**Braked servo motor for machine axes**

**Who needs it and why**
- An automation brand sells drives and gearboxes to machine builders. It needs a servo motor to complete each axis, built under contract to its interfaces.
- Vertical and clamping axes must stay put when power fails, and must know their position when it returns. The motor therefore includes a holding brake and a multiturn absolute encoder.
- Volume: 20,000 a year.

**Performance**
- 2.7 N m at standstill, 8.1 N m peak, 7,500 rpm at most.
- Existing drive: three phases, 600 V AC at most, 3.1 A continuous, 12.4 A peak.
- Brake holds at least 3.5 N m without current; its supply is 24 V DC.
- The drive reads 128 sine periods a turn and 4,096 counted turns, and supplies the encoder with 7 to 12 V.
- Shaft carries 500 N radially at the middle of its free end, and 100 N axially.

**Must fit**
- Gearbox face: 82 mm square, spigot 50 j6 and 2.5 mm high, four M6 screws on a 95 mm circle, driven from the motor's side.
- Shaft end: 14 k6 x 30 mm to DIN 748, key 5 x 5 x 20 to DIN 6885, M5 centre thread.
- Existing cables: M23 x 1 plugs, nine contacts for power and ten for signals. The installer must be able to point each connector forward, outward or rearward by hand.

**Size and mass**
- At most 240 mm from the mounting face to the back.
- At most 140 mm high, connectors included.
- At most 5 kg.

**Environment**
- IP65, including the shaft exit.
- Machine halls up to 40 °C, with no fan and no liquid cooling.
- No loose wiring outside the motor.

**Service**
- The encoder can be replaced without taking the rotor out.

**Open**
- Internal layout, materials, manufacturing processes and suppliers.

The designer's answer:

**What 82 mm and 3.1 A leave me**

The gearbox face fixes the frame at 82 mm, so torque has to come from length and magnet strength. A housing wall of a few millimetres leaves a stator about 72 mm across. I give it a 40.2 mm bore and a stack 79.8 mm long. At 2.7 N m the shear at the bore is 2.7 / (2π x 0.0201² x 0.0798), or about 13 kPa, which is modest for neodymium magnets without a fan. Ferrite has about a third of the remanence and would need a stack some three times as long. That is 240 mm, the whole permitted length, before brake or encoder. Neodymium it is.

I choose eight poles and twelve tooth coils. A full-pitch winding would carry each end turn across 45 degrees, about 21 mm of arc at mid-slot, and over its neighbours. A tooth coil only has to round a 5.5 mm tooth, so 12 mm at each end of the stack holds the end windings. Twelve slots and eight poles cog every 15 degrees. I split the rotor into two halves turned 7.5 degrees against each other, half that period.

Each coil has 46 turns of 0.63 mm wire, with four coils in series per phase. A mean turn is about 0.2 m, so a phase has 37 m of wire and about 2.1 ohm cold. At 3.1 A the copper loses 3 x 2.1 x 3.1² = 60 W, and about 85 W when hot. The current density is 3.1 / 0.31 = 10 A/mm², so the heat path matters: the aluminium housing is shrunk directly onto the stack. I estimate 58.8 V per 1,000 rpm, hence 441 V at full speed, below the drive's 600 V.

At 7,500 rpm four pole pairs give 500 Hz, so the stator sheets are 0.35 mm thick. The rotor sees a nearly steady field and takes 0.5 mm sheets. Both are stamped from strip coated with bonding varnish.

**Holding the magnets at 7,500 rpm**

Sixteen magnets, eight to each half, are glued to flats on the core. Glue alone is a poor guard against a magnet touching the stator, so a glass bandage 0.35 mm thick goes over them. One 10.5 g magnet at 17.3 mm radius pulls outward with 0.0105 x 0.0173 x 785² = 112 N. Eight of them put about 10 MPa into the bandage, which is little for glass in epoxy. The bandage's outside is 38.9 mm, leaving 0.65 mm of air. Brass end plates close the rotor and give metal for balancing.

**Where the brake and the encoder go**

The brake could sit behind the rear bearing, but its body, armature and hub flange take 26.5 mm, and the encoder would then hang that much further out on the shaft. I put the brake in front of the rear bearing, so the shaft ends only 5 mm behind that bearing and the encoder runs true.

Brake and encoder both need a steady axial place, so the rear bearing, a 6201, is the fixed one. The brake body's pilot clamps its outer ring, and a shim and circlip hold its inner ring. The brake stands 0.3 mm off the plate so that its three screws clamp the bearing's outer ring before the two faces can meet. The front bearing, a 6203, floats against a 70 N wave spring. Over the 153 mm between bearings, aluminium outgrows steel by about 0.1 mm in 60 K, and the spring takes that up.

With 500 N at the middle of the shaft end, the front bearing carries 500 x 187 / 153 = 611 N and the rear one 111 N. For a catalogue rating near 9.5 kN that is about 8,000 hours at a constant 7,500 rpm, or about 20,000 at 3,000 rpm. Bending peaks at the front bearing's rear edge, on the 16.6 mm grinding relief: 16.3 N m makes 36 MPa. At the output keyway, peak torque on an 11 mm core makes about 31 MPa. With a notch factor of 3 they reach 108 and 93 MPa, against fatigue limits of about 290 in bending and 170 in torsion for C45; even both at one section would use two thirds.

**Castings that a key can get past**

An extruded tube with a separate front flange would add a joint and a register between the spigot and the air gap. At 20,000 a year, die casting in A380 puts flange, spigot, front bearing seat and stator bore in one piece, with the seats turned afterwards. The M6 screws enter from the motor's side, so the body has four hollow corners. The body stands about 7.5 mm from each screw's centre, enough for a 10 mm head. The connector block stands 3.6 mm from the upper two, which a 5 mm key passes with 0.7 mm to spare. The wall round the stator is 3.9 mm at the hollows and 4.8 mm at the middle of the sides.

The rear housing, also cast, carries the rear bearing, the brake, the encoder chamber and the connector pad. A small cast cover closes the chamber. Under it the encoder is drawn into a 1:3 taper in the shaft by one M3 screw. A flat spring-steel arm stops its body from turning but gives along the shaft, so the taper alone sets its axial place.

**Getting the wires past the brake**

The winding's leads must pass a 54 mm brake inside a 73.2 mm bore. Loose leads there could touch the armature. A moulded connection ring on the rear end winding holds the coil links in three grooves, one per phase, and carries the leads through a closed 30 mm duct to a fixed socket. This socket and the brake's stand in a window in the bearing plate and are plugged from the encoder chamber. From there their leads rise through a 16 mm well into a bought M23 angled connector for power, and the encoder's leads through a second well into one for signals. A temperature sensor lies on the winding, and the earth lead has its own screw in the rear housing.

**Closing it up, and opening it again**

The wound stator is impregnated, then the hot housing is lowered over it and staked. Rotor, brake, both bearings and rear housing form one unit, and the brake's air gap can be checked with a feeler gauge while it is still open. The unit enters from behind on a guide. This sets the stator bore: the 40 mm front bearing passes through with 0.1 mm all round. Shaft seal, connectors, plugs, encoder and cover follow.

For service, four screws free the cover, and the encoder comes off with the rotor in place; the new one needs its commutation offset stored. A new brake means withdrawing the rotor.

**Check against the brief**

- Volume, 20,000 a year: the processes suit it.
- 2.7 N m standstill and 8.1 N m peak within the drive's currents: to be tested. I estimate 2.74 N m at 3.1 A with warm magnets.
- 7,500 rpm: to be tested. The bandage and the encoder, rated 9,000 rpm, allow it; the voltage margin under load is still to be shown.
- Brake: rated 4 N m without current and released by 24 V, but not yet shown for the hot motor. Heat weakens its magnet and its coil, so the maker must confirm 3.5 N m and release at running temperature.
- Encoder signals and supply: met by the bought unit, with 128 periods, 4,096 turns and 7 to 12 V.
- 500 N radial: met.
- 100 N axial: met. A pull beyond the spring's 70 N shifts the shaft by the bearing's play, about 0.12 mm by estimate. The brake gap then grows from 0.2 to 0.32 mm, and the brake pulls in across 0.4 mm.
- Gearbox face and shaft end: met. The spigot is toleranced j6, +0.011/-0.005 mm, as a js6 band would reach 0.003 mm below it. The shaft end is toleranced k6, +0.012/+0.001 mm; a band that starts at 14 mm would reach 0.001 mm below it.
- Cable plugs: met, with M23 x 1 threads and nine and ten contacts.
- Connector directions: met, with 240 degrees of swivel each, turned by hand with 1.6 N m, or 39 N at the barrel's tip. The last 30 degrees inward at either end are free only when the neighbour is turned away.
- Length: met, with 215.5 mm to the back of the cover and 227.8 mm to the connectors when they point rearward.
- Height 124.5 mm: met.
- Mass: met, with 4.2 kg by my piece-by-piece sum.
- IP65: O-rings at the joints, gaskets in the connector heads and a lip seal at the shaft; to be tested.
- Cooling at 40 °C without a fan: to be tested.
- No outside wiring: met.
- Encoder replacement: met.

The weak spots are known. Iron loss grows with speed, and I expect only about 1.8 N m continuously at 6,000 rpm. The slot liners are plain polyester film, which limits the winding to about 130 °C, so the drive must be set to trip when the sensor reads 125 °C. The 85 W of hot copper loss belong to about 123 °C, so the cooling test must also show that 2.7 N m runs without a trip. If it trips, the liners need a class 155 film. The housing's ridges beside the hollow corners are about 9 mm thick, at the limit for a sound die casting. Cored hollows thin the flange, but the ridges themselves stay thick. This stays open: the caster must work out the porosity round their M4 threads before release, and the ridges be cored if it is too high.

design.py (build123d, millimetres) builds the pieces and their assembly, and ends with product, the parts list, where each made piece names the folder of its shop programs. Its other words: bodies: what moves as one, the first standing still; joins: how the copies of a body hold; joints: a tree, each at 0 in the pose drawn; after: joints that move first; holds_by: the pair that keeps a setting, or hand, or load; flexible: thin and springy; stops: copies that meet at the end of a range; cables: drawn only; order: each copy with the way it comes from, and how far; show: about six seconds of the product at work; stands: false if it is held, hung or bolted down; mounted: what a wall, door or bench holds; set: formed after fitting; in_place: wound, tied or threaded where it sits; carries: the load of its use; yearly: how many are made in a year; spec: the ratings, loads, sizes and flows of such a product; drives: what moves each axis; tolerances: datums, sizes and fits that matter, by piece. Part 1 of 3:

FILE: design.py
"""Synchronous servo motor: 82 mm flange, 2.7 N m, eight poles, holding brake, multiturn encoder, two swivelling M23 connectors.

The shaft points along +x and the flange face is x = 0. Round pieces are built about their own Z, which points to the shaft's tip.
A size that ends in _AT is a place along that axis, measured from the piece's own origin or, for a whole piece, from the flange face.
"""

import functools
import math

from build123d import *


# Flange: spigot 50 j6, four holes for M6 on a 95 circle
FRAME = 82
AXIS_Z = FRAME / 2
FLANGE_T = 8
FLANGE_R, FLANGE_EDGE = 7, 0.8
SPIGOT_D, SPIGOT_H = 50, 2.5
MOUNT_PCD, MOUNT_D = 95, 6.6
DRAFT = 1
LEAD_IN = 0.5

# Main housing, outside
HOUSING_L = 169.5
BODY_W, CROWN_R = 81.6, 110  # across the crowned sides
NOTCH, NOTCH_R, NOTCH_DRAFT = 26.5, 7, 3  # hollow corners that lead a key to the mounting screws
RIDGE_R = 2
FLANGE_BLEND = 1
MARK_D, MARK_DEEP, MARK_END, MARK_Y = 6.5, 0.25, 16, 20  # ejector marks
TIE_X, TIE_Y = 34.5, 22.5  # the four screws of the rear housing

# Main housing, inside
RECESS_OD, RECESS_ID, RECESS_AT = 44, 37, -3
SEAL_D, SEAL_OD, SEAL_W, SEAL_AT = 16, 30, 7, -1.5  # seal and boss stand back from a hub that is seated on the shaft's shoulder
WEB_HOLE, WEB_D, WEB_AT = 24, 32.4, -10.5
WAVE_OD, WAVE_ID, WAVE_T, WAVE_H = 39.6, 33.2, 0.5, 1.9  # the height is that of its room
WAVE_PRESS = 0.3  # drawn so far into its seats; free, it stands 3.3 high
FRONT_D, FRONT_OD, FRONT_W, FRONT_RING = 17, 40, 12, 24.4  # bearing 6203
FRONT_AT = -25
POCKET_AT, POCKET_D, BOSS_D = -4, 69.2, 46.4
CORE_DRAFT, BOSS_DRAFT = 0.55, 3
RIBS, RIB_T, RIB_H = 4, 3.6, 12
SAVER_R, SAVER_W, SAVER_SPAN, SAVER_DEEP = 40, 4.5, 28, 3
STATOR_D, STATOR_AT = 72, -38
RUN_IN_D = 73.2
REGISTER_D, REGISTER_L = 74, 5

# Rear housing, outside; its origin is the joint face
REAR_L, FOOT_T = 33, 4
DRUM_D = 70
LUG_PCD, LUG_R, LUG_BLEND = 71, 3.8, 4
BLOCK_W, BLOCK_L, BLOCK_TOP, BLOCK_R = 60, 26.5, 42, 0.6
SWIVEL_GAP, SWIVEL_AT = 31, -17

# Rear housing, inside
PLAY, LID_PLAY = 0.04, 0.1  # off the spigots of the rear housing and of the cover
CORD, GROOVE_W, GROOVE_DEEP = 1.5, 2.1, 1.2  # O-rings and their grooves
PLATE_T = 4
CHAMBER_D, CHAMBER_DRAFT = 61.4, 1.5
REAR_D, REAR_OD, REAR_W, REAR_RING = 12, 32, 10, 18.4  # bearing 6201
REAR_AT = -7.5
HUB_D, HUB_AT, SHOULDER_D = 38.4, -10, 27
CLAMP_GAP = 0.3  # the brake stands so far off the plate, so that its screws draw its pilot against the bearing's outer ring
CLAMP_D, CLAMP_T, CLAMP_DRAFT = 54.4, 8, 20  # the plate is thicker under these screws, so that their pull leaves the bearing's seat round and square
WINDOW_ID, WINDOW_OD, WINDOW_SPAN, WINDOW_AT, WINDOW_END_AT = 55, 68.4, 92, -26.5, -21
SHUT_OFF = 3.5  # where steel shuts on steel in the die
FOOT_SAVER_X, FOOT_SAVER_Y, FOOT_SAVER_D, FOOT_SAVER_DEEP = 20.5, 34.7, 4.5, 8
WELL_D = 16
POST_X, POST_D = 26.5, 7
EARTH_R, EARTH_ANGLE, EARTH_AT = 26.5, 145, -10
LID_REGISTER_D, LID_REGISTER_L = 64, 4.5

# Encoder cover; its origin is the joint face
COVER_H, RIM_T = 13, 3.5
CAP_D, CAP_R, CAP_BLEND, CAP_WALL, CAP_DRAFT = 60, 4, 0.6, 2.2, 2
PRY_W, PRY_DEEP, PRY_R = 6, 1.5, 32.9  # notches for a blade at the top and bottom of the rim

# Screws and their holes
CLEAR = {2.5: 2.9, 3: 3.4, 4: 4.5}
PITCH = {2.5: 0.45, 3: 0.5, 4: 0.7, 5: 0.8}
TIE_THREAD, LUG_THREAD, PAD_THREAD, POST_THREAD = 10, 8, 5.3, 7.5  # tapped depths

# Shaft; its origin is the shoulder in the flange's plane
END_D, END_L, END_FIT = 14, 30, 0.001  # DIN 748; drawn at the lower limit of k6
KEY_B, KEY_L, KEY_AT, KEYWAY_DEEP = 5, 20, 17.5, 3  # DIN 6885 A
KEYWAY_B = KEY_B - 0.03  # P9: the key sits tight
END_THREAD, CENTRE_D = 12.5, 8.1  # DIN 332 DS M5 without its protecting chamfer
RELIEF_R, RELIEF_DEEP = 0.4, 0.2  # run-outs of the grinding wheel, after DIN 509 E

# Shaft, inside
JOURNAL_FIT, HUB_FIT, CORE_FIT = 0.005, 0.01, 0.04  # the journals are the middle of k5
TRACK_AT = -11.5
COLLAR_D = 23
CORE_D, WAIST_D = 20, 19.5
BRAKE_D, BRAKE_HUB_L, BRAKE_KEY_L = 17, 16, 12
# Shim rings DIN 988, picked to size: the one under the brake's hub sets the air gap, those under the circlips leave hub and bearing no end play
SHIMS = {12: (12.15, 18, 0.5), 17: (17.15, 24, 0.3)}  # bore, outside, thickness
NECK_D = 16.5
TAIL_AT = -182
SHAFT_CLIPS = {12: (11.5, 3.3, 1.8), 17: (16.2, 3.8, 2.3)}  # DIN 471: groove, lug, back
SHAFT_CLIP_SLOT, SHAFT_CLIP_T = 1.1, 1
TAPER_D, TAPER_L, TAPER, TAIL_CENTRE_D = 8, 6, 1 / 3, 8.8
TAIL_THREAD = 13

# Stator
SHEET_T, SHEETS = 0.35, 228  # thin, for 500 Hz at full speed
SHRINK = 0.1  # larger than the bore of the housing, which is heated to take it
SLOTS = 12
BORE_D = 40.2  # lets the front bearing pass
TOOTH_W, TIP_U, YOKE_U = 5.5, 21.5, 32  # _U: from the axis, along the middle of a tooth
MOUTH_W, SLOT_R, APEX_R = 2.4, 0.8, 7
CLEATS, CLEAT_D = 4, 2  # grooves that line the sheets up in the stacking fixture, and take the stakes
STAKE_W, STAKE_OVER, STAKE_T, STAKE_DEEP = 4, 0.6, 0.5, 1.5
LINER_T, LINER_OUT = 0.25, 3
CHEEK_T, GUARD_T, GUARD_H, GUARD_OD, GUARD_DRAFT = 1.6, 1.2, 12, 68.6, 0.75
LINER_PLAY = 0.15  # round the liners, in the insulators
FENCE_T, FENCE_H = 1.1, 8.5  # ribs that keep the turns off the wedge's way
LANE, COIL_R = 2, 0.6  # between neighbouring coils, for the winding needle; their corners
WEDGE_T, WEDGE_OUT, WEDGE_PLAY, WEDGE_LEAD = 1, 6, 0.1, 2
SENSOR_U, PILL = 23.6, (1.5, 3, 6)

# Connection ring; its origin is on the rear insulator's walls, its Z points to the rear and its X to the lead duct
RING_ID, RING_T, RING_H = 40.8, 1.2, 3.8
LINK_RADII, LINK_W, LINK_WALL = (23.4, 25.5, 27.6), 1.2, 0.9  # the links of V, U and W lie in three grooves
TAIL_SPAN = 24  # the slot through which a coil's two ends come up
STAR_BAY, STAR_ANGLE = (6, 18, 37), 28  # where the three phases meet, and their splice; like the duct's angle, about the motor's axis
PEG_W, PEG_T, PEG_H = 2.6, 1, 2.5
DUCT_ANGLE, DUCT_L, DUCT_WALL = 60, 30, 1
DUCT_ROOT, DUCT_TIP = (28.3, 35.7, 13.2), (28.9, 33.9, 8.9)  # inner side, outer side, half width

# Crimp sockets and plugs of the stator and the brake
WAY_PITCH, STATOR_WAYS, BRAKE_WAYS = 3, 5, 2
SHROUD_U, SHROUD_T, SHROUD_L, SHROUD_WALL, SOCKET_TAIL = 28.4, 4.4, 11, 0.6, 6
PLUG_IN, PLUG_OUT = 7, 5

# Rotor
POLES = 8
ROTOR_SHEET_T, ROTOR_L = 0.5, 80
SKEW = 7.5  # between the rotor's two halves: half a period of the cogging
MAGNET_W, MAGNET_U, MAGNET_D, GLUE = 10.5, 15.5, 38.2, 0.1  # this width cancels the cogging that the skew leaves
MAGNET_L = 39.7  # the end plates bear on the stack, not on the magnets
RIB_RISE, SHEET_R = 0.6, 0.25  # ribs between the magnets; the sheet's corners
BANDAGE_D = 38.9
END_PLATE_T = 4

# Permanent magnet brake, 4 N m, drawn released; its origin is the mounting face
BRAKE_OD, BRAKE_ID, BRAKE_L, BRAKE_BACK, BRAKE_RIM = 54, 28, 18, 3, 8
BRAKE_PCD = 47
POLE_T, RING_MAGNET_OD, RING_MAGNET_T, LINING_T = 2.5, 40.2, 2.5, 2
BYPASS = 0.4  # from the inner pole's flange to the yoke: the coil turns the magnet's flux across it, away from the armature
OUTLET_ANGLE, OUTLET_W, OUTLET_L = 105, 5, 11
AIR_GAP, ARMATURE_T, RING_SPRING_T = 0.2, 3.8, 0.5
BRAKE_HUB_D, BRAKE_HUB_OD, BRAKE_HUB_T = 26, 50, 4
RIVET_PCD, RIVET_D, RIVET_HEAD = 42, 3, 5

# Encoder; its origin is the end of the shaft and its Z points to the rear
ENCODER_D, ENCODER_AT, ENCODER_L = 36, 2.5, 26
ENCODER_FLANGE_L, DISC_D, DISC_AT, DISC_T = 7.5, 30, 12, 0.8
BOARD_AT, BOARD_T, ENCODER_WALL = 14, 1.2, 1.2
ENCODER_PCD = 27
SOCKET_W, SOCKET_L, SOCKET_H, SOCKET_U, SOCKET_ANGLE = 11.5, 5, 4, 10, 60
PLUG_L, PLUG_PITCH, PLUG_GRIP = 8, 1.25, 0.02
ARM_T, ARM_D, ARM_W, ARM_R = 0.3, 43, 1.6, 1  # the ring's mean diameter and width; all corners
TAB_W, TAB_ID, EAR_W, EAR_X, EAR_SLOT = 7, 21, 8, 30, 1.5

# M23 x 1 angled connector; its origin is the middle of the base's underside and the barrel points along X
BASE_W, BASE_HOLES, BASE_SEAT, BASE_H = 25.7, 19.8, 5.5, 8
HEAD_R, HEAD_LOW, HEAD_TOP, HEAD_L = 13.3, 10.5, 41.5, 24.8
COLLAR_R, CHIN_R = 11.2, 15.3
HOOD_ROWS = [  # x, half width, underside, top, upper radius, lower radius
    (0, HEAD_R, HEAD_LOW, HEAD_TOP, 1.5, 4.5),
    (6, HEAD_R, 10.3, HEAD_TOP, 1.5, 4.8),
    (12, 13.2, 9.0, 41.2, 1.8, 7.0),
    (17, 13.0, 8.2, 40.5, 2.8, 10.0),
    (21, 12.8, 9.4, 39.7, 6.0, 11.8),
    (23.6, 12.6, 11.8, 39.2, 10.4, 12.2),
    (HEAD_L, 12.2, 14.0, 38.8, 12.0, 12.0),
]
SEAM = [(-14, 38.5), (-9, 36.3), (-5.5, 34.9), (-1.5, 34.0), (3.6, 29.8), (5.9, 23.5), (6.2, 16), (6.6, 9)]
SEAM_W = 0.15
HOOD_SCREW_X, HOOD_SCREW_Y, HOOD_SCREW_SEAT = -4.5, 9.6, 39
BARREL_Z, BARREL_D, BARREL_TIP = 26.5, 23, 41.3
BARREL_THREAD_AT, BARREL_TURNS, NOSE_D = 27.6, 8, 21.3
SWIVEL_RANGE = (-210, 30)
STOP_FROM, STOP_TO = 240, 252

# Connector, inside
PIVOT_D, PIVOT_PLAY, PIVOT_FOOT, LEAD_BORE = 18, 0.1, 1.9, 13
SNAP_Z, SNAP_WIRE, SWIVEL_SEAL_Z = 3.4, 1, 5.8
DRAG_ID, DRAG_OD, DRAG_T, DRAG_AT, DRAG_PRESS = 14.2, 17.6, 0.5, 1, 0.2  # the wave washer under the pivot
DRAG_TAB_W, DRAG_TAB_L = 1.6, 0.7
GASKET_T, GASKET_INSET, GASKET_PRESS = 0.6, 0.9, 0.15  # in a recess of the hood, along the seam
EARTH_SPRING_T, EARTH_SPRING_L, EARTH_SPRING_SPAN, EARTH_SPRING_PRESS = 0.3, 4, 24, 0.1
BASE_SEAL_D, BARREL_SEAL_D = 19, 20.5
SLEEVE_D, SLEEVE_T, SLEEVE_AT, SLEEVE_L = 8.9, 0.5, -6, 18
SHANK_D, SHANK_AT, INSERT_D, INSERT_L = 20, 15, 18, 15
PIN_TIP, PIN_COLLAR, PIN_COLLAR_AT, PIN_COLLAR_L = 38.5, 0.25, 8, 1.5
POWER_PINS = [(5.4, 45 + 90 * k) for k in range(4)]  # radius and angle about the barrel: V, earth, W, U
AUX_PINS = [*((5.9, 90 * k) for k in range(4)), (0, 0)]  # spare, brake plus, sensor, brake minus, sensor
SIGNAL_PINS = [*((5.8, 22.5 + 45 * k) for k in range(8)), (2, 0), (2, 180)]

# Places along the motor that follow from the sizes
STACK_L = SHEETS * SHEET_T
STACK_END, ROTOR_END = STATOR_AT - STACK_L, STATOR_AT - ROTOR_L
RING_AT = STACK_END - GUARD_H
PLATE_AT = REGISTER_L - HOUSING_L
BRAKE_AT = PLATE_AT + CLAMP_GAP
REAR_BEARING_AT = REAR_AT - HOUSING_L
BRAKE_PILOT_L = BRAKE_AT - REAR_BEARING_AT - REAR_W
BRAKE_HUB_AT = BRAKE_AT + BRAKE_L + AIR_GAP + ARMATURE_T + RING_SPRING_T + BRAKE_HUB_T
COVER_AT = -HOUSING_L - REAR_L
POST_AT = TAIL_AT + HOUSING_L - ENCODER_AT + ARM_T
COIL_U = TIP_U + LINER_T + WEDGE_T + WEDGE_PLAY
MOUNT_HOLES = [(sx * MOUNT_PCD / 2 / math.sqrt(2), sy * MOUNT_PCD / 2 / math.sqrt(2)) for sx, sy in ((1, 1), (-1, 1), (-1, -1), (1, -1))]
TIE_HOLES = [(sx * TIE_X, sy * TIE_Y) for sx, sy in ((1, 1), (-1, 1), (-1, -1), (1, -1))]
BASE_SCREWS = [(sx * BASE_HOLES / 2, sy * BASE_HOLES / 2) for sx, sy in ((1, 1), (-1, 1), (-1, -1), (1, -1))]


def slope(degrees):
    return math.tan(math.radians(degrees))


def polar(radius, degrees):
    return radius * math.cos(math.radians(degrees)), radius * math.sin(math.radians(degrees))


LUG_HOLES = [polar(LUG_PCD / 2, 45 + 90 * k) for k in range(4)]
BRAKE_HOLES = [polar(BRAKE_PCD / 2, 90 + 120 * k) for k in range(3)]
POST_HOLES = [(POST_X, 0), (-POST_X, 0)]
EARTH_HOLE = polar(EARTH_R, EARTH_ANGLE)
WELLS = [(SWIVEL_GAP / 2, -SWIVEL_AT), (-SWIVEL_GAP / 2, -SWIVEL_AT)]  # on the connector pad
PAD_HOLES = [(x + dx, y + dy) for x, y in WELLS for dx, dy in BASE_SCREWS]
PAD = Plane((0, BLOCK_TOP, 0), x_dir=(1, 0, 0), z_dir=(0, 1, 0))


def half_section(*corners):
    """The section that a round piece is revolved from: corners are (radius, z), or (radius, z, fillet)."""
    with BuildSketch(Plane.XZ) as section:
        with BuildLine():
            Polyline(*[c[:2] for c in corners], close=True)
        make_face()
        for corner in corners:
            if len(corner) > 2:
                fillet(section.vertices().sort_by_distance(corner[:2])[0], corner[2])
    return section.sketch


def sector(inner, outer, start, end):
    with BuildSketch() as section:
        with BuildLine():
            CenterArc((0, 0), outer, start, end - start)
            CenterArc((0, 0), inner, start, end - start)
            Line(polar(inner, start), polar(outer, start))
            Line(polar(inner, end), polar(outer, end))
        make_face()
    return section.sketch


def ring_section(inner_d, outer_d, z0, z1):
    return half_section((inner_d / 2, z0), (outer_d / 2, z0), (outer_d / 2, z1), (inner_d / 2, z1))


def ring_face(radius, width):
    with BuildSketch() as ring:
        Circle(radius + width / 2)
        Circle(radius - width / 2, mode=Mode.SUBTRACT)
    return ring.sketch


def drilled(d, depth):
    """The depth of the core hole under a thread of that depth."""
    return depth + 3 * PITCH[d]


def tapped_hole(d, depth):
    """A blind thread below z = 0, with its core hole and the drill's point."""
    core, floor = (d - PITCH[d]) / 2, -drilled(d, depth)
    with BuildPart() as hole:
        revolve(half_section((0, 0), (d / 2, 0), (d / 2, -depth), (core, -depth), (core, floor), (0, floor - core * slope(20))), Axis.Z)
    return hole.part


def facing_rear(z):
    return Plane((0, 0, z), x_dir=(1, 0, 0), z_dir=(0, 0, -1))


# ---------------------------------------------------------------- housings


def body_section():
    """Four crowned sides and four hollow corners."""
    with BuildSketch() as section:
        Rectangle(2 * FRAME, 2 * FRAME)
        for angle in range(0, 360, 90):
            with Locations(Location(polar(BODY_W / 2 - CROWN_R, angle), angle + 180)):
                Circle(CROWN_R, mode=Mode.INTERSECT)
        lean = NOTCH - (FRAME - NOTCH) * slope(NOTCH_DRAFT)
        with PolarLocations(0, 4):
            Polygon((NOTCH, NOTCH), (FRAME, lean), (FRAME, FRAME), (lean, FRAME), align=None, mode=Mode.SUBTRACT)
        fillet([v for v in section.vertices() if abs(abs(v.X) - abs(v.Y)) > 1], RIDGE_R)
        fillet([v for v in section.vertices() if abs(abs(v.X) - abs(v.Y)) < 1], NOTCH_R)
    return section.sketch


def flange_section():
    """The square flange; its top and bottom fall away from the parting line."""
    half, edge = FRAME / 2, FRAME / 2 * (1 - slope(DRAFT))
    with BuildSketch() as section:
        Polygon((half, edge), (0, half), (-half, edge), (-half, -edge), (0, -half), (half, -edge), align=None)
        fillet([v for v in section.vertices() if abs(v.X) > 1], FLANGE_R)
    return section.sketch


@functools.cache
def housing_body():
    """The outside of the main housing, which parts on its YZ plane."""
    back = Plane((FRAME / 2, 0, -FLANGE_T), x_dir=(0, 1, 0), z_dir=(-slope(DRAFT), 0, 1))
    with BuildPart() as body:
        with BuildSketch(back):
            Rectangle(3 * FRAME, 3 * FRAME)
        extrude(amount=2 * FLANGE_T)
        extrude(body_section(), amount=-HOUSING_L)
        root = [e for e in body.edges() if abs(back.to_local_coords(e @ 0.5).Z) < 0.01 and e.length < FRAME]
        fillet(root, FLANGE_BLEND)
        extrude(flange_section(), amount=-HOUSING_L, mode=Mode.INTERSECT)
        split(bisect_by=Plane.YZ, keep=Keep.TOP)
        mirror(about=Plane.YZ)
        rim = [f for f in body.faces() if f.bounding_box().max.Z > -1 and f.bounding_box().min.Z < -1]
        fillet([e for f in rim for e in f.edges() if e.bounding_box().size.Z < FLANGE_T / 2], FLANGE_EDGE)
        side = -(math.sqrt(CROWN_R**2 - MARK_Y**2) - CROWN_R + BODY_W / 2)
        for y in (-MARK_Y, MARK_Y):
            face = Plane((side, y, -HOUSING_L / 2), x_dir=(0, 0, 1), z_dir=(side + BODY_W / 2 - CROWN_R, y, 0))
            with BuildSketch(face.offset(-MARK_DEEP)):
                with GridLocations(HOUSING_L - 2 * MARK_END, 0, 2, 1):
                    Circle(MARK_D / 2)
            extrude(amount=1, dir=(-1, 0, 0), mode=Mode.SUBTRACT)
    return body.part


@functools.cache
def housing_pocket():
    """The cored room round the front bearing's boss, with its ribs"""
    wall = POCKET_D / 2 + (POCKET_AT - STATOR_AT) * slope(CORE_DRAFT)
    root = BOSS_D / 2 + (POCKET_AT - FRONT_AT) * slope(BOSS_DRAFT)
    with BuildPart() as pocket:
        revolve(half_section((0, FRONT_AT), (BOSS_D / 2, FRONT_AT, 1), (root, POCKET_AT, 1.5), (POCKET_D / 2, POCKET_AT, 1.5), (wall, STATOR_AT), (0, STATOR_AT)), Axis.Z)
        for k in range(RIBS):
            with BuildSketch(Plane.YZ.rotated((0, 0, 45 + k * 360 / RIBS))) as rib:
                with Locations((0, POCKET_AT)):
                    Trapezoid(RIB_T, RIB_H, 90 - BOSS_DRAFT, rotation=180, align=(Align.CENTER, Align.MIN))
                fillet(rib.vertices().group_by(Axis.Y)[0], 0.8)
            extrude(amount=FRAME / 2, mode=Mode.SUBTRACT)
    return pocket.part


def flange_savers():
    """Shallow cored hollows in the flange's face, where the ridges would make it too thick to cast"""
    with BuildPart() as savers:
        with BuildSketch(Plane.XY.offset(1)):
            with PolarLocations(0, 4, 45):
                SlotArc(Edge.make_circle(SAVER_R, start_angle=-SAVER_SPAN / 2, end_angle=SAVER_SPAN / 2), SAVER_W)
        extrude(amount=-SAVER_DEEP - 1, taper=2 * BOSS_DRAFT)
    return savers.part


def spigot_recess():
    """The cored ring between the spigot and the seal's boss"""
    lean = (SPIGOT_H - RECESS_AT) * slope(2 * BOSS_DRAFT)
    return half_section((RECESS_ID / 2 - lean / 2, SPIGOT_H), (RECESS_ID / 2 + lean / 2, RECESS_AT, 0.8), (RECESS_OD / 2 - lean, RECESS_AT, 0.8), (RECESS_OD / 2, SPIGOT_H))


# The bores of the main housing as (radius, z), from each mouth inward
FRONT_BORE = [(SEAL_OD / 2 + 0.3, SEAL_AT), (SEAL_OD / 2, SEAL_AT - 1), (SEAL_OD / 2, SEAL_AT - SEAL_W), (WEB_HOLE / 2, SEAL_AT - SEAL_W), (WEB_HOLE / 2, WEB_AT)]
BEARING_BORE = [(FRONT_OD / 2 + LEAD_IN, FRONT_AT), (FRONT_OD / 2, FRONT_AT + LEAD_IN), (FRONT_OD / 2, FRONT_AT + FRONT_W + WAVE_H), (WEB_D / 2, FRONT_AT + FRONT_W + WAVE_H)]
STATOR_BORE = [
    (REGISTER_D / 2 + 0.4, -HOUSING_L),
    (REGISTER_D / 2, 1.1 - HOUSING_L),
    (REGISTER_D / 2, REGISTER_L + 1 - HOUSING_L),
    (RUN_IN_D / 2, REGISTER_L + 2 - HOUSING_L),
    (RUN_IN_D / 2, STACK_END - 3),
    (STATOR_D / 2, STACK_END - 1),
    (STATOR_D / 2, STATOR_AT),
]


@functools.cache
def housing_before_staking():
    with BuildPart() as housing:
        add(housing_body())
        revolve(half_section((0, 0), (SPIGOT_D / 2, 0), (SPIGOT_D / 2, SPIGOT_H - LEAD_IN), (SPIGOT_D / 2 - LEAD_IN, SPIGOT_H), (0, SPIGOT_H)), Axis.Z)
        revolve(spigot_recess(), Axis.Z, mode=Mode.SUBTRACT)
        revolve(ring_section(0, RECESS_ID + 1, SEAL_AT, SPIGOT_H), Axis.Z, mode=Mode.SUBTRACT)
        add(housing_pocket(), mode=Mode.SUBTRACT)
        add(flange_savers(), mode=Mode.SUBTRACT)
        revolve(half_section((0, SEAL_AT), *FRONT_BORE, (WEB_D / 2, WEB_AT), *BEARING_BORE[::-1], (0, FRONT_AT)), Axis.Z, mode=Mode.SUBTRACT)
        revolve(half_section((0, -HOUSING_L), *STATOR_BORE, (0, STATOR_AT)), Axis.Z, mode=Mode.SUBTRACT)
        with Locations(*MOUNT_HOLES):
            Hole(MOUNT_D / 2, FLANGE_T + 2)
        with Locations(facing_rear(-HOUSING_L)), Locations(*TIE_HOLES):
            add(tapped_hole(4, TIE_THREAD), mode=Mode.SUBTRACT)
    return housing.part


def make_main_housing():
    """Behind the stator the bore's step is staked over the stack and into its grooves, so that it stays put when the heat eases the shrink fit"""
    with BuildPart() as housing:
        add(housing_before_staking())
        with BuildSketch(facing_rear(STACK_END - STAKE_T)):  # the punch's marks
            with PolarLocations(STATOR_D / 2, CLEATS):
                Rectangle(RUN_IN_D - STATOR_D, STAKE_W)
        extrude(amount=3, mode=Mode.SUBTRACT)
        with BuildSketch(facing_rear(STACK_END)):
            with PolarLocations(STATOR_D / 2, CLEATS):
                Rectangle(2 * STAKE_OVER, STAKE_W)
        extrude(amount=STAKE_T)
        with BuildSketch(Plane.XY.offset(STACK_END)):
            with PolarLocations(STATOR_D / 2, CLEATS):
                Circle(CLEAT_D / 2)
        extrude(amount=STAKE_DEEP)
    return housing.part


def drum_section(inset=0):
    """A circle with four blended screw lugs."""
    drum, lug, blend, pitch = DRUM_D / 2 - inset, LUG_R - inset, LUG_BLEND + inset, LUG_PCD / 2
    spread = math.degrees(math.acos(((drum + blend) ** 2 + pitch**2 - (lug + blend) ** 2) / (2 * (drum + blend) * pitch)))
    with BuildSketch() as section:
        with BuildLine():
            for angle in range(45, 360, 90):
                centre = Vector(polar(pitch, angle))
                before, after = (centre + (Vector(polar(drum + blend, angle + side * spread)) - centre) * (lug / (lug + blend)) for side in (-1, 1))
                RadiusArc(polar(drum, angle - spread), before, blend)
                ThreePointArc(before, polar(pitch + lug, angle), after)
                RadiusArc(after, polar(drum, angle + spread), blend)
                CenterArc((0, 0), drum, angle + spread, 90 - 2 * spread)
        make_face()
    return section.sketch


@functools.cache
def rear_body():
    """The outside of the rear housing, which parts at the back of its foot."""
    with BuildPart() as body:
        extrude(Plane.XY.offset(-FOOT_T) * body_section(), amount=FOOT_T, taper=DRAFT)
        extrude(facing_rear(-FOOT_T) * drum_section(), amount=REAR_L - FOOT_T, taper=DRAFT)
        lean = BLOCK_L * slope(DRAFT)
        with BuildSketch(PAD) as block:
            Polygon((-BLOCK_W / 2, FOOT_T), (BLOCK_W / 2, FOOT_T), (BLOCK_W / 2 - lean, FOOT_T + BLOCK_L), (lean - BLOCK_W / 2, FOOT_T + BLOCK_L), align=None)
            fillet(block.vertices().group_by(Axis.Y)[-1], BLOCK_R)
        extrude(amount=-BLOCK_TOP)
    return body.part


@functools.cache
def rear_chamber():
    """The cored room for the encoder, with the bearing's hub, the seat of the brake's screws, the posts of the torque arm and the earth boss"""
    floor, seat = REGISTER_L - PLATE_T, REGISTER_L - CLAMP_T
    mouth = CHAMBER_D / 2 + (REAR_L + floor) * slope(CHAMBER_DRAFT)
    root = HUB_D / 2 + (seat - HUB_AT) * slope(BOSS_DRAFT)
    toe = CLAMP_D / 2 + (floor - seat) * slope(CLAMP_DRAFT)
    with BuildPart() as chamber:
        revolve(half_section((0, HUB_AT), (HUB_D / 2, HUB_AT, 1), (root, seat, 1), (CLAMP_D / 2, seat, 0.8), (toe, floor, 0.8), (CHAMBER_D / 2, floor, 0.8), (mouth, -REAR_L), (0, -REAR_L)), Axis.Z)
        for radius, angle, top in ((POST_X, 0, POST_AT), (POST_X, 180, POST_AT), (EARTH_R, EARTH_ANGLE, EARTH_AT)):
            with BuildSketch(facing_rear(floor)):
                with PolarLocations(radius + POST_D, 1, -angle):
                    SlotCenterToCenter(2 * POST_D, POST_D + 2 * (floor - top) * slope(2 * DRAFT))
            extrude(amount=floor - top, taper=2 * DRAFT, mode=Mode.SUBTRACT)
    return chamber.part


def lead_window():
    """The way of the stator's and the brake's sockets through the bearing plate; it runs on under the connector block and cores it out"""
    with BuildPart() as window:
        for deep, span in ((0, WINDOW_SPAN), (REGISTER_L + 1 - WINDOW_AT, WINDOW_SPAN - 3)):
            inner, outer = WINDOW_ID / 2 + deep * slope(SHUT_OFF), WINDOW_OD / 2 - deep * slope(DRAFT)
            with BuildSketch(Plane.XY.offset(REGISTER_L + 1 - deep)):
                SlotArc(Edge.make_circle((inner + outer) / 2, start_angle=90 - span / 2, end_angle=90 + span / 2), outer - inner)
        loft(ruled=True)
        with Locations(*[(x, y, WINDOW_END_AT) for x, y in LUG_HOLES[:2]]):  # its ends stop short of the cover's screws
            Cone(2 * LUG_R + REAR_L * slope(BOSS_DRAFT), 2 * LUG_R, REAR_L, align=(Align.CENTER, Align.CENTER, Align.MAX), mode=Mode.SUBTRACT)
    return window.part


def foot_savers():
    """Cored holes that take the mass out of the corners of the connector block"""
    with BuildPart() as savers:
        with BuildSketch(Plane.XY.offset(1)):
            with Locations((FOOT_SAVER_X, FOOT_SAVER_Y), (-FOOT_SAVER_X, FOOT_SAVER_Y)):
                Circle(FOOT_SAVER_D / 2)
        extrude(amount=-FOOT_SAVER_DEEP - 1, taper=BOSS_DRAFT)
    return savers.part


def lead_wells():
    """The cored ways from the chamber up to the connectors"""
    with BuildPart() as wells:
        with BuildSketch(PAD):
            with Locations(*WELLS):
                Circle(WELL_D / 2)
        extrude(amount=-BLOCK_TOP / 2 - 2, taper=2 * DRAFT)
    return wells.part


def spigot_outline(register_d, length, play):
    """A register's spigot with its O-ring groove and lead-in, as (radius, z) from the joint face"""
    r, floor = (register_d - play) / 2, register_d / 2 - GROOVE_DEEP
    near, far = (length - GROOVE_W) / 2, (length + GROOVE_W) / 2
    return [(r, 0), (r, near), (floor, near), (floor, far), (r, far), (r, length - 0.3), (r - 0.3, length)]


REAR_BORE = [(REAR_OD / 2 + LEAD_IN, REGISTER_L), (REAR_OD / 2, REGISTER_L - LEAD_IN), (REAR_OD / 2, REAR_AT), (SHOULDER_D / 2, REAR_AT), (SHOULDER_D / 2, HUB_AT)]
LID_BORE = [(LID_REGISTER_D / 2 + 0.3, -REAR_L), (LID_REGISTER_D / 2, 0.8 - REAR_L), (LID_REGISTER_D / 2, LID_REGISTER_L + 0.5 - REAR_L)]


def make_rear_housing():
    with BuildPart() as rear:
        add(rear_body())
        revolve(half_section((0, 0), *spigot_outline(REGISTER_D, REGISTER_L, PLAY), (0, REGISTER_L)), Axis.Z)
        add(rear_chamber(), mode=Mode.SUBTRACT)
        add(lead_window(), mode=Mode.SUBTRACT)
        add(lead_wells(), mode=Mode.SUBTRACT)
        add(foot_savers(), mode=Mode.SUBTRACT)
        revolve(half_section((0, REGISTER_L), *REAR_BORE, (0, HUB_AT)), Axis.Z, mode=Mode.SUBTRACT)
        revolve(half_section((0, -REAR_L), *LID_BORE, (0, LID_BORE[-1][1])), Axis.Z, mode=Mode.SUBTRACT)
        with Locations(*TIE_HOLES):
            Hole(CLEAR[4] / 2, FOOT_T)
        with Locations(Plane.XY.offset(REGISTER_L)), Locations(*BRAKE_HOLES):
            Hole(CLEAR[3] / 2, CLAMP_T + 1)
        with Locations(facing_rear(-REAR_L)), Locations(*LUG_HOLES):
            add(tapped_hole(3, LUG_THREAD), mode=Mode.SUBTRACT)
        with Locations(facing_rear(POST_AT)), Locations(*POST_HOLES):
            add(tapped_hole(3, POST_THREAD), mode=Mode.SUBTRACT)
        with Locations(facing_rear(EARTH_AT)), PolarLocations(EARTH_R, 1, -EARTH_ANGLE):
            add(tapped_hole(3, POST_THREAD), mode=Mode.SUBTRACT)
        with Locations(PAD), Locations(*PAD_HOLES):
            add(tapped_hole(3, PAD_THREAD), mode=Mode.SUBTRACT)
    return rear.part


@functools.cache
def cover_body():
    """The outside of the encoder cover: a cap on a rim with four lugs."""
    top = CAP_D / 2 - (COVER_H - RIM_T) * slope(CAP_DRAFT)
    with BuildPart() as body:
        extrude(facing_rear(0) * drum_section(0.5), amount=RIM_T, taper=CAP_DRAFT)
        revolve(half_section((0, -RIM_T), (CAP_D / 2, -RIM_T), (top, -COVER_H, CAP_R), (0, -COVER_H)), Axis.Z)
        fillet(body.edges().sort_by_distance((CAP_D / 2, 0, -RIM_T)).filter_by(GeomType.CIRCLE)[0], CAP_BLEND)
    return body.part


def cover_room(reach):
    """The inside of the cap, up to z = reach"""
    floor = CAP_WALL - COVER_H
    r = CAP_D / 2 - CAP_WALL + (floor + RIM_T) * slope(CAP_DRAFT)
    return half_section((0, floor), (r, floor, CAP_R - CAP_WALL), (r + (reach - floor) * slope(BOSS_DRAFT), reach), (0, reach))


def pry_notches(reach):
    """In the rim's joint face, outside the seal, up to z = reach"""
    with BuildPart() as notches:
        with BuildSketch(Plane.XY.offset(-PRY_DEEP)):
            with PolarLocations(PRY_R + PRY_W / 2, 2, 90):
                RectangleRounded(PRY_W, PRY_W, 0.8)
        extrude(amount=PRY_DEEP + reach, taper=-BOSS_DRAFT)
    return notches.part


def make_encoder_cover():
    with BuildPart() as cover:
        add(cover_body())
        revolve(half_section((0, 0), *spigot_outline(LID_REGISTER_D, LID_REGISTER_L, LID_PLAY), (0, LID_REGISTER_L)), Axis.Z)
        revolve(cover_room(LID_REGISTER_L), Axis.Z, mode=Mode.SUBTRACT)
        add(pry_notches(1), mode=Mode.SUBTRACT)
        with Locations(*LUG_HOLES):
            Hole(CLEAR[3] / 2, RIM_T)
    return cover.part


# ---------------------------------------------------------------- shaft and rotor

CORE_AT = STATOR_AT + END_PLATE_T
CORE_END = ROTOR_END - END_PLATE_T - 2
BRAKE_SEAT_AT = BRAKE_HUB_AT + SHIMS[BRAKE_D][2]
BRAKE_CLIP_AT = BRAKE_HUB_AT - BRAKE_HUB_L - SHIMS[BRAKE_D][2]
BEARING_CLIP_AT = REAR_BEARING_AT - SHIMS[REAR_D][2]
BRAKE_KEY_AT = BRAKE_HUB_AT - BRAKE_HUB_L / 2
# Steps of the shaft as (diameter, z of the free end, z of the shoulder, lead-in), from each end to the collar
FRONT_STEPS = [(END_D + END_FIT, END_L, 0, 0.8), (SEAL_D, 0, TRACK_AT, 0.3), (FRONT_D + JOURNAL_FIT, TRACK_AT, FRONT_AT, 0.5), (COLLAR_D, FRONT_AT, CORE_AT, 0.3)]
REAR_STEPS = [
    (REAR_D + JOURNAL_FIT, TAIL_AT, REAR_BEARING_AT + REAR_W, 0.5),
    (NECK_D, REAR_BEARING_AT + REAR_W, BRAKE_CLIP_AT - 3, 0.2),
    (BRAKE_D + HUB_FIT, BRAKE_CLIP_AT - 3, BRAKE_SEAT_AT, 0.25),
    (WAIST_D, BRAKE_SEAT_AT, CORE_END, 0.2),
    (CORE_D + CORE_FIT, CORE_END, CORE_AT, 0.25),
]
GROUND_STEPS = [FRONT_STEPS[0], FRONT_STEPS[2], REAR_STEPS[0], REAR_STEPS[2]]
# Each circlip bears on its groove's far flank
SHAFT_GROOVES = [(SHAFT_CLIPS[d][0], z + SHAFT_CLIP_SLOT - SHAFT_CLIP_T) for d, z in ((REAR_D, BEARING_CLIP_AT), (BRAKE_D, BRAKE_CLIP_AT))]
KEYWAYS = [(END_D, KEY_AT, KEY_L), (BRAKE_D, BRAKE_KEY_AT, BRAKE_KEY_L)]


def step_outline(steps):
    return [p for d, free, shoulder, c in steps for p in ((d / 2 - c, free), (d / 2, free + math.copysign(c, shoulder - free)), (d / 2, shoulder))]


def make_shaft():
    outline = []
    for steps in (FRONT_STEPS, REAR_STEPS):
        side = []
        for step in steps:
            start, edge, (r, shoulder) = step_outline([step])
            way = math.copysign(1, step[1] - shoulder)
            relief = [(r, shoulder + 3 * RELIEF_R * way), (r - RELIEF_DEEP, shoulder + 2 * RELIEF_R * way), (r - RELIEF_DEEP, shoulder, RELIEF_R)]
            side += [start, edge, *(relief if step in GROUND_STEPS else [(r, shoulder)])]
        outline.append([p for p, q in zip(side, [(0, 0), *side]) if math.dist(p[:2], q[:2]) > 0.01])
    with BuildPart() as shaft:
        revolve(half_section((0, END_L), *outline[0], *outline[1][::-1], (0, TAIL_AT)), Axis.Z)
        for groove, z in SHAFT_GROOVES:
            revolve(ring_section(groove, COLLAR_D, z - SHAFT_CLIP_SLOT, z), Axis.Z, mode=Mode.SUBTRACT)
        for d, z, length in KEYWAYS:
            with BuildSketch(Plane((0, d / 2 - KEYWAY_DEEP, z), x_dir=(0, 0, 1), z_dir=(0, 1, 0))):
                SlotOverall(length, KEYWAY_B)
            extrude(amount=KEY_B, mode=Mode.SUBTRACT)
        with Locations((0, 0, END_L)):
            add(tapped_hole(5, END_THREAD), mode=Mode.SUBTRACT)
        revolve(half_section((0, END_L), (CENTRE_D / 2, END_L), (0, END_L - CENTRE_D / 2 / slope(30))), Axis.Z, mode=Mode.SUBTRACT)
        with Locations(facing_rear(TAIL_AT)):
            add(tapped_hole(3, TAIL_THREAD), mode=Mode.SUBTRACT)
        small = (TAPER_D - TAPER_L * TAPER) / 2  # the encoder's 1 : 3 taper
        revolve(half_section((0, TAIL_AT), (TAPER_D / 2, TAIL_AT), (small, TAIL_AT + TAPER_L), (small, TAIL_AT + TAPER_L + 1), (0, TAIL_AT + TAPER_L + 1)), Axis.Z, mode=Mode.SUBTRACT)
        revolve(half_section((0, TAIL_AT), (TAIL_CENTRE_D / 2, TAIL_AT), (0, TAIL_AT + TAIL_CENTRE_D / 2 / slope(30))), Axis.Z, mode=Mode.SUBTRACT)
    return shaft.part


def rotor_corners():
    """A flat for each row of magnets, with ribs between them."""
    half = MAGNET_W / 2 + GLUE
    pocket = [(MAGNET_U + RIB_RISE, -half), (MAGNET_U, -half), (MAGNET_U, half), (MAGNET_U + RIB_RISE, half)]
    return [tuple(Vector(corner).rotate(Axis.Z, pole * 360 / POLES))[:2] for pole in range(POLES) for corner in pocket]


def make_rotor_lamination():
    with BuildPart() as sheet:
        with BuildSketch():
            with BuildLine():
                FilletPolyline(*rotor_corners(), radius=SHEET_R, close=True)
            make_face()
            Circle(CORE_D / 2, mode=Mode.SUBTRACT)
        extrude(amount=ROTOR_SHEET_T)
    return sheet.part


def make_magnet():
    """A loaf-shaped block, whose round back bears on the bandage."""
    with BuildPart() as magnet:
        with BuildSketch() as loaf:
            Circle(MAGNET_D / 2)
            with Locations((MAGNET_U, 0)):
                Rectangle(MAGNET_D, MAGNET_W, align=(Align.MIN, Align.CENTER), mode=Mode.INTERSECT)
            chamfer(loaf.vertices().group_by(Axis.X)[0], SHEET_R)
        extrude(amount=MAGNET_L)
    return magnet.part


def make_rotor_end_plate():
    """Holds the magnets endwise, and gives the metal that balancing drills away."""
    inner, outer, c = CORE_D / 2, MAGNET_D / 2, LEAD_IN
    with BuildPart() as plate:
        revolve(half_section((inner + c, 0), (outer, 0), (outer, END_PLATE_T), (inner + c, END_PLATE_T), (inner, END_PLATE_T - c), (inner, c)), Axis.Z)
    return plate.part


def plain_ring(inner_d, outer_d, z0, z1):
    with BuildPart() as ring:
        revolve(ring_section(inner_d, outer_d, z0, z1), Axis.Z)
    return ring.part


def make_rotor_bandage():
    return plain_ring(MAGNET_D, BANDAGE_D, 0, ROTOR_L + 2 * END_PLATE_T)


# ---------------------------------------------------------------- stator

HALF_PITCH = 180 / SLOTS


def slot_corners(inset=0):
    """A slot that lies along X, from its mouth round one side to its apex, as (x, y, fillet)."""
    c, s = math.cos(math.radians(HALF_PITCH)), math.sin(math.radians(HALF_PITCH))
    tip, yoke, side = TIP_U + inset, YOKE_U - inset, TOOTH_W / 2 + inset
    return [(tip / c, 0, 0), *((u * c + side * s, side * c - u * s, SLOT_R - inset) for u in (tip, yoke)), (yoke / c, 0, APEX_R - inset)]


def slot_section(inset=0):
    half = slot_corners(inset)
    corners = half + [(x, -y, r) for x, y, r in half[2:0:-1]]
    with BuildSketch() as section:
        Polygon(*[c[:2] for c in corners], align=None)
        for x, y, r in corners[1:]:
            fillet(section.vertices().sort_by_distance((x, y))[0], r)
    return section.sketch


def make_stator_lamination():
    with BuildPart() as sheet:
        with BuildSketch():
            Circle((STATOR_D + SHRINK) / 2)
            Circle(BORE_D / 2, mode=Mode.SUBTRACT)
            with PolarLocations(0, SLOTS, HALF_PITCH):
                add(slot_section(), mode=Mode.SUBTRACT)
            with PolarLocations(TIP_U, SLOTS, HALF_PITCH):
                Rectangle(2 * MOUTH_W, MOUTH_W, mode=Mode.SUBTRACT)
            with PolarLocations(STATOR_D / 2, CLEATS):
                Circle(CLEAT_D / 2, mode=Mode.SUBTRACT)
        extrude(amount=SHEET_T)
    return sheet.part


def make_slot_liner():
    """Insulating film, creased to the slot; it springs in, and its lips reach over the tooth tips as far as the needle's lane."""
    with BuildPart() as liner:
        with BuildSketch():
            add(slot_section())
            add(slot_section(LINER_T), mode=Mode.SUBTRACT)
            with Locations((TIP_U, 0)):
                Rectangle(2 * MOUTH_W, LANE, mode=Mode.SUBTRACT)
        extrude(amount=STACK_L / 2 + LINER_OUT, both=True)
    return liner.part


def in_slot(u, t):
    """A place along (u) and across (t) the tooth on a slot's -Y side, in the slot's own axes."""
    return tuple(Vector(u, t).rotate(Axis.Z, -HALF_PITCH))[:2]


WEDGE_EDGE = in_slot(COIL_U - WEDGE_PLAY, TOOTH_W / 2 + LINER_T + WEDGE_PLAY)
WEDGE_L = STACK_L + 2 * WEDGE_OUT


def make_slot_wedge():
    """Slides into the needle's lane after winding: its foot shuts the mouth and laps the liner's lips, which makes the way from wire to iron 3 mm long; its web parts the two phases."""
    under, over, web = TIP_U + LINER_T, COIL_U - WEDGE_PLAY, LANE / 2 - WEDGE_PLAY
    root, top = (over - web * math.sin(math.radians(HALF_PITCH))) / math.cos(math.radians(HALF_PITCH)), YOKE_U + 0.5
    heel = in_slot(under, TOOTH_W / 2 + LINER_T + WEDGE_PLAY)
    half = [heel, WEDGE_EDGE, (root, -web), (top, (top - root) * slope(GUARD_DRAFT) - web)]
    with BuildPart() as wedge:
        with BuildSketch() as section:
            Polygon((under / math.cos(math.radians(HALF_PITCH)), 0), *half, *[(x, -y) for x, y in half[::-1]], align=None)
            fillet(section.vertices().group_by(Axis.X)[0], SLOT_R - LINER_T)
        extrude(amount=WEDGE_L / 2, both=True)
        with BuildSketch(Plane.XZ):  # the web's ends slope, and lead it in
            Polygon((0, WEDGE_L / 2), (0, -WEDGE_L / 2), (root, -WEDGE_L / 2), (top, WEDGE_LEAD - WEDGE_L / 2), (top, WEDGE_L / 2 - WEDGE_LEAD), (root, WEDGE_L / 2), align=None)
        extrude(amount=TOOTH_W, both=True, mode=Mode.INTERSECT)
    return wedge.part

def make_end_insulator():
    """Lies on an end of the stack: a round saddle on each tooth, which carries the turns over the liners' ends, and two walls that keep them from the rotor and the housing."""
    lean = GUARD_H * slope(GUARD_DRAFT)
    bore, rim, tooth = BORE_D / 2 + 0.1, GUARD_OD / 2, TOOTH_W - 2 * LINER_PLAY
    crown = LINER_OUT + LINER_T + LINER_PLAY
    with BuildPart() as insulator:
        revolve(ring_section(2 * bore, GUARD_OD, 0, CHEEK_T), Axis.Z)
        for inner, outer in ((bore, TIP_U), (rim - GUARD_T, rim)):
            revolve(half_section((inner, CHEEK_T), (outer, CHEEK_T), (outer - lean, GUARD_H), (inner + lean, GUARD_H)), Axis.Z)
        with BuildPart(mode=Mode.PRIVATE) as saddle:
            with BuildSketch(Plane.YZ.offset(TIP_U - 0.6)):
                SlotCenterToCenter(2 * crown, tooth, rotation=90)
                split(bisect_by=Plane.XZ.offset(-CHEEK_T), keep=Keep.BOTTOM)
            extrude(amount=rim - TIP_U - 0.1)
            with BuildSketch(Plane.XY.offset(crown)):
                with Locations(((TIP_U - 0.6 + COIL_U) / 2, 0)), GridLocations(0, tooth - FENCE_T - 0.2, 1, 2):
                    Rectangle(COIL_U - TIP_U + 0.6, FENCE_T)
            extrude(amount=FENCE_H - crown, taper=GUARD_DRAFT)
        with BuildPart(mode=Mode.PRIVATE) as pocket:
            with BuildSketch():
                with Locations((TIP_U + 0.5, 0)):
                    Rectangle(YOKE_U - TIP_U, tooth - 2 * GUARD_T, align=(Align.MIN, Align.CENTER))
            extrude(amount=crown + tooth / 2 - GUARD_T, taper=DRAFT)
            fillet(pocket.edges().group_by(Axis.Z)[-1].filter_by(Axis.X), GUARD_T)
        with BuildPart(mode=Mode.PRIVATE) as mouth:
            with BuildSketch(Plane.YZ.offset(bore - 1)):
                Trapezoid(MOUTH_W + 2 * GUARD_H * slope(DRAFT), GUARD_H, 90 + DRAFT, align=(Align.CENTER, Align.MIN))
            extrude(amount=4)
        with PolarLocations(0, SLOTS):
            add(saddle.part)
            add(pocket.part, mode=Mode.SUBTRACT)
        with PolarLocations(0, SLOTS, HALF_PITCH):
            add(mouth.part, mode=Mode.SUBTRACT)
        with BuildSketch():
            with PolarLocations(0, SLOTS, HALF_PITCH):
                add(slot_section(-LINER_PLAY))
        extrude(amount=CHEEK_T, mode=Mode.SUBTRACT)
    return insulator.part


def coil_half_width(u):
    return u * slope(HALF_PITCH) - LANE / 2 / math.cos(math.radians(HALF_PITCH))


def make_tooth_coil():
    """46 turns of 0.63 mm wire round the tooth that lies along X, which fill 62% of this section; turns and resin are drawn as one"""
    outer, side, bend = YOKE_U - LINER_T, TOOTH_W / 2 + LINER_T, STACK_L / 2 + LINER_OUT
    with BuildPart() as coil:
        with BuildSketch(Plane.XY.offset(bend)) as bundle:
            Polygon((COIL_U, side), (outer, side), (outer, coil_half_width(outer)), (COIL_U, coil_half_width(COIL_U)), align=None)
            fillet(bundle.vertices(), COIL_R)
        section = bundle.sketch.face()
        revolve(section, Axis((0, 0, bend), (1, 0, 0)), 180)
        extrude(section, amount=-2 * bend)
        add(coil.part.rotate(Axis.X, 180))
    return coil.part


def duct_section(z, inner, outer, half, inset, bowed):
    """Across the lead duct; its root is bowed about the motor's axis."""
    inner, outer, half = inner + inset, outer - inset, half - inset
    near, far = (math.sqrt(r**2 - bowed * half**2) for r in (inner, outer))
    with BuildSketch(Plane.XY.offset(z)) as section:
        with BuildLine():
            for r, u in ((inner, near), (outer, far)):
                ThreePointArc((u, -half), (r, 0), (u, half)) if bowed else Line((u, -half), (u, half))
            for t in (-half, half):
                Line((near, t), (far, t))
        make_face()
        fillet(section.vertices(), DUCT_WALL + 0.5 - inset)
    return section.sketch


def duct_body(inset=0):
    with BuildPart() as duct:
        loft([duct_section(0, *DUCT_ROOT, inset, True), duct_section(DUCT_L, *DUCT_TIP, inset, False)], ruled=True)
    return duct.part


def link_radius(tooth):
    return LINK_RADII[(tooth - 1) % 3]


def make_connection_ring():
    """Holds each phase's links in a groove of their own, and leads the phase and sensor leads past the brake in a closed duct."""
    first, middle, last = LINK_RADII
    opens, joins, ends = (DUCT_ANGLE - angle for angle in STAR_BAY)
    with BuildPart() as ring:
        revolve(ring_section(RING_ID, GUARD_OD, 0, RING_T), Axis.Z)
        revolve(ring_section(2 * (first - LINK_WALL) - LINK_W, 2 * (last + LINK_WALL) + LINK_W, RING_T, RING_H), Axis.Z)
        with BuildSketch(Plane.XY.offset(RING_T)):
            for radius in LINK_RADII:
                add(ring_face(radius, LINK_W))
            add(sector(first, last, joins, opens))
            add(sector(middle, last, ends, joins))
        extrude(amount=RING_H, mode=Mode.SUBTRACT)
        with BuildSketch():
            for tooth in range(1, SLOTS + 1):
                radius, angle = link_radius(tooth), DUCT_ANGLE - tooth * 360 / SLOTS
                add(sector(radius - LINK_W / 2, radius + LINK_W / 2, angle - TAIL_SPAN / 2, angle + TAIL_SPAN / 2))
        extrude(amount=RING_T, mode=Mode.SUBTRACT)
        add(duct_body())
        add(duct_body(DUCT_WALL), mode=Mode.SUBTRACT)
        with BuildSketch(facing_rear(0)):  # pegs that centre and clock it in the slits of the insulator's inner wall
            with PolarLocations(RING_ID / 2 + PEG_T / 2, 3, HALF_PITCH):
                Rectangle(PEG_T, PEG_W)
        extrude(amount=PEG_H, taper=DRAFT)
    return ring.part


def pill():
    """A flat insulating sleeve."""
    with BuildPart() as sleeve:
        with BuildSketch():
            RectangleRounded(*PILL[:2], 0.6)
        extrude(amount=PILL[2])
    return sleeve.part


def make_temperature_sensor():
    return pill()


def make_star_splice():
    return pill()


# ---------------------------------------------------------------- inner sockets and plugs, bought; Z points to the rear and X away from the motor's axis

WAY_U = SHROUD_U + SHROUD_T / 2


def shroud_section(ways, z, inset=0):
    thick, wide = SHROUD_T - 2 * inset, ways * WAY_PITCH + 0.8 - 2 * inset
    with BuildSketch(Plane.XY.offset(z)) as section:
        with Locations((WAY_U, 0)):
            RectangleRounded(thick, wide, 1.5 - inset)
        if inset:
            with Locations((WAY_U - thick / 2, wide / 2)):
                Rectangle(2, 2, rotation=45, mode=Mode.SUBTRACT)  # the cut corner keys the plug
    return section.sketch


def crimp_socket(ways, back):
    """Its nose is chamfered, to find the window in the bearing plate; the contacts are left off"""
    with BuildPart() as socket:
        extrude(shroud_section(ways, back), amount=SHROUD_L - back)
        chamfer(socket.edges().group_by(Axis.Z)[-1], 0.3)
        extrude(shroud_section(ways, SHROUD_L - PLUG_IN, SHROUD_WALL), amount=PLUG_IN, mode=Mode.SUBTRACT)
    return socket.part


def crimp_plug(ways):
    with BuildPart() as plug:
        extrude(shroud_section(ways, SHROUD_L - PLUG_IN, SHROUD_WALL - PLUG_GRIP), amount=PLUG_IN)
        extrude(shroud_section(ways, SHROUD_L), amount=PLUG_OUT)
    return plug.part


def make_stator_socket():
    """Its tail is potted in the duct's mouth."""
    with BuildPart() as socket:
        add(crimp_socket(STATOR_WAYS, 0))
        extrude(duct_section(0, *DUCT_TIP, DUCT_WALL + 0.05, False), amount=-SOCKET_TAIL)
    return socket.part


def make_stator_plug():
    return crimp_plug(STATOR_WAYS)


def make_brake_socket():
    """Comes on the brake, with its foot in the yoke's outlet."""
    back = RING_AT - DUCT_L - BRAKE_AT - BRAKE_RIM
    with BuildPart() as socket:
        add(crimp_socket(BRAKE_WAYS, back))
        with BuildSketch(Plane.XY.offset(back)):
            with Locations((BRAKE_OD / 2, 0)):
                SlotOverall(OUTLET_L, OUTLET_W)
        extrude(amount=BRAKE_RIM - 1)
    return socket.part


def make_brake_plug():
    return crimp_plug(BRAKE_WAYS)


# ---------------------------------------------------------------- brake, bought as a matched set

INNER_POLE_D, OUTER_POLE_D = BRAKE_ID + 2 * POLE_T + 1, BRAKE_OD - 2 * POLE_T
ARMATURE_AT = BRAKE_L + AIR_GAP
RING_SPRING_AT = ARMATURE_AT + ARMATURE_T
BRAKE_THREAD = 7


def make_brake_yoke():
    """The outer pole. Its pilot centres it in the bearing's seat and clamps the outer ring, so that no size of the housing has a part in the air gap."""
    pilot, bore, rim = (REAR_OD - PLAY) / 2, BRAKE_ID / 2 - 1, RING_MAGNET_OD / 2 + BYPASS
    with BuildPart() as yoke:
        revolve(
            half_section(
                (bore, -BRAKE_PILOT_L), (pilot - 0.3, -BRAKE_PILOT_L), (pilot, 0.3 - BRAKE_PILOT_L), (pilot, 0), (BRAKE_OD / 2, 0), (BRAKE_OD / 2, BRAKE_L),
                (OUTER_POLE_D / 2, BRAKE_L), (OUTER_POLE_D / 2, BRAKE_RIM), (rim, BRAKE_RIM), (rim, BRAKE_BACK), (bore, BRAKE_BACK),
            ),
            Axis.Z,
        )
        with BuildSketch():
            with PolarLocations(BRAKE_OD / 2, 1, OUTLET_ANGLE):
                SlotOverall(OUTLET_L, OUTLET_W)
        extrude(amount=BRAKE_RIM, mode=Mode.SUBTRACT)
        with BuildSketch():
            with Locations(*BRAKE_HOLES):
                Circle(3 / 2)
        extrude(amount=BRAKE_THREAD, mode=Mode.SUBTRACT)
    return yoke.part


def make_brake_magnet():
    return plain_ring(BRAKE_ID, RING_MAGNET_OD, BRAKE_BACK, BRAKE_BACK + RING_MAGNET_T)


def make_brake_inner_pole():
    with BuildPart() as pole:
        revolve(ring_section(BRAKE_ID, RING_MAGNET_OD, BRAKE_BACK + RING_MAGNET_T, BRAKE_RIM), Axis.Z)
        revolve(ring_section(BRAKE_ID, INNER_POLE_D, BRAKE_RIM, BRAKE_L), Axis.Z)
    return pole.part


def make_brake_coil():
    return plain_ring(INNER_POLE_D, OUTER_POLE_D, BRAKE_RIM, BRAKE_L - LINING_T)


def make_brake_lining():
    return plain_ring(INNER_POLE_D, OUTER_POLE_D, BRAKE_L - LINING_T, BRAKE_L)


def rivets(face, way, start):
    """Three rivets that stand on a face and hold the ring spring to it."""
    under, top = face + way * RING_SPRING_T, face + way * (RING_SPRING_T + 1)
    with BuildPart() as rivet:
        revolve(half_section((0, face), (RIVET_D / 2, face), (RIVET_D / 2, under), (RIVET_HEAD / 2, under), (RIVET_HEAD / 2, top, 0.5), (0, top)), Axis.Z)
    return [place * rivet.part for place in PolarLocations(RIVET_PCD / 2, 3, start).local_locations]


def rivet_room(z, start):
    with BuildSketch(Plane.XY.offset(z)) as room:
        with PolarLocations(RIVET_PCD / 2, 3, start):
            Circle(RIVET_HEAD / 2 + 0.5)
    return room.sketch


def make_brake_armature():
    with BuildPart() as armature:
        revolve(ring_section(BRAKE_ID, BRAKE_OD, ARMATURE_AT, RING_SPRING_AT), Axis.Z)
        extrude(rivet_room(RING_SPRING_AT, 90), amount=-2, mode=Mode.SUBTRACT)
        add(rivets(RING_SPRING_AT, 1, 30))
    return armature.part


def make_brake_ring_spring():
    """Riveted to hub and armature in turn: it carries the torque without play, and lifts the armature off the poles."""
    with BuildPart() as spring:
        with BuildSketch(Plane.XY.offset(RING_SPRING_AT)):
            Circle(BRAKE_HUB_OD / 2)
            Circle(INNER_POLE_D / 2, mode=Mode.SUBTRACT)
            with PolarLocations(RIVET_PCD / 2, 6, 30):
                Circle(RIVET_D / 2, mode=Mode.SUBTRACT)
        extrude(amount=RING_SPRING_T)
    return spring.part


def make_brake_hub():
    bore, face, c = BRAKE_D / 2, BRAKE_HUB_AT - BRAKE_AT, LEAD_IN
    back, end = face - BRAKE_HUB_T, face - BRAKE_HUB_L
    with BuildPart() as hub:
        revolve(half_section((bore + c, face), (BRAKE_HUB_OD / 2, face), (BRAKE_HUB_OD / 2, back), (BRAKE_HUB_D / 2, back), (BRAKE_HUB_D / 2, end), (bore, end), (bore, face - c)), Axis.Z)
        with BuildSketch(Plane.XY.offset(end)):
            Rectangle(KEY_B, bore + KEY_B - KEYWAY_DEEP + 0.3, align=(Align.CENTER, Align.MIN))
        extrude(amount=BRAKE_HUB_L, mode=Mode.SUBTRACT)
        extrude(rivet_room(back, 30), amount=BRAKE_HUB_T, mode=Mode.SUBTRACT)
        add(rivets(back, -1, 90))
    return hub.part


# ---------------------------------------------------------------- encoder, bought, and its torque arm

BOARD_TOP = BOARD_AT + BOARD_T
ENCODER_HOLES = [(0, ENCODER_PCD / 2), (0, -ENCODER_PCD / 2)]
ENCODER_THREAD = 6
ENCODER_ID = ENCODER_D - 2 * ENCODER_WALL
SOCKET = Plane.YZ.rotated((0, 0, SOCKET_ANGLE))
CHIPS = [(11, 150), (11, 330)]  # radius and angle on the board


def make_encoder_flange():
    with BuildPart() as flange:
        revolve(ring_section(TAPER_D + 0.1, ENCODER_D, ENCODER_AT, ENCODER_AT + ENCODER_FLANGE_L), Axis.Z)
        revolve(ring_section(ENCODER_ID - 2, ENCODER_D, ENCODER_AT + ENCODER_FLANGE_L, BOARD_AT), Axis.Z)
        with BuildSketch(Plane.XY.offset(ENCODER_AT)):
            with Locations(*ENCODER_HOLES):
                Circle(2.5 / 2)
        extrude(amount=ENCODER_THREAD, mode=Mode.SUBTRACT)
    return flange.part
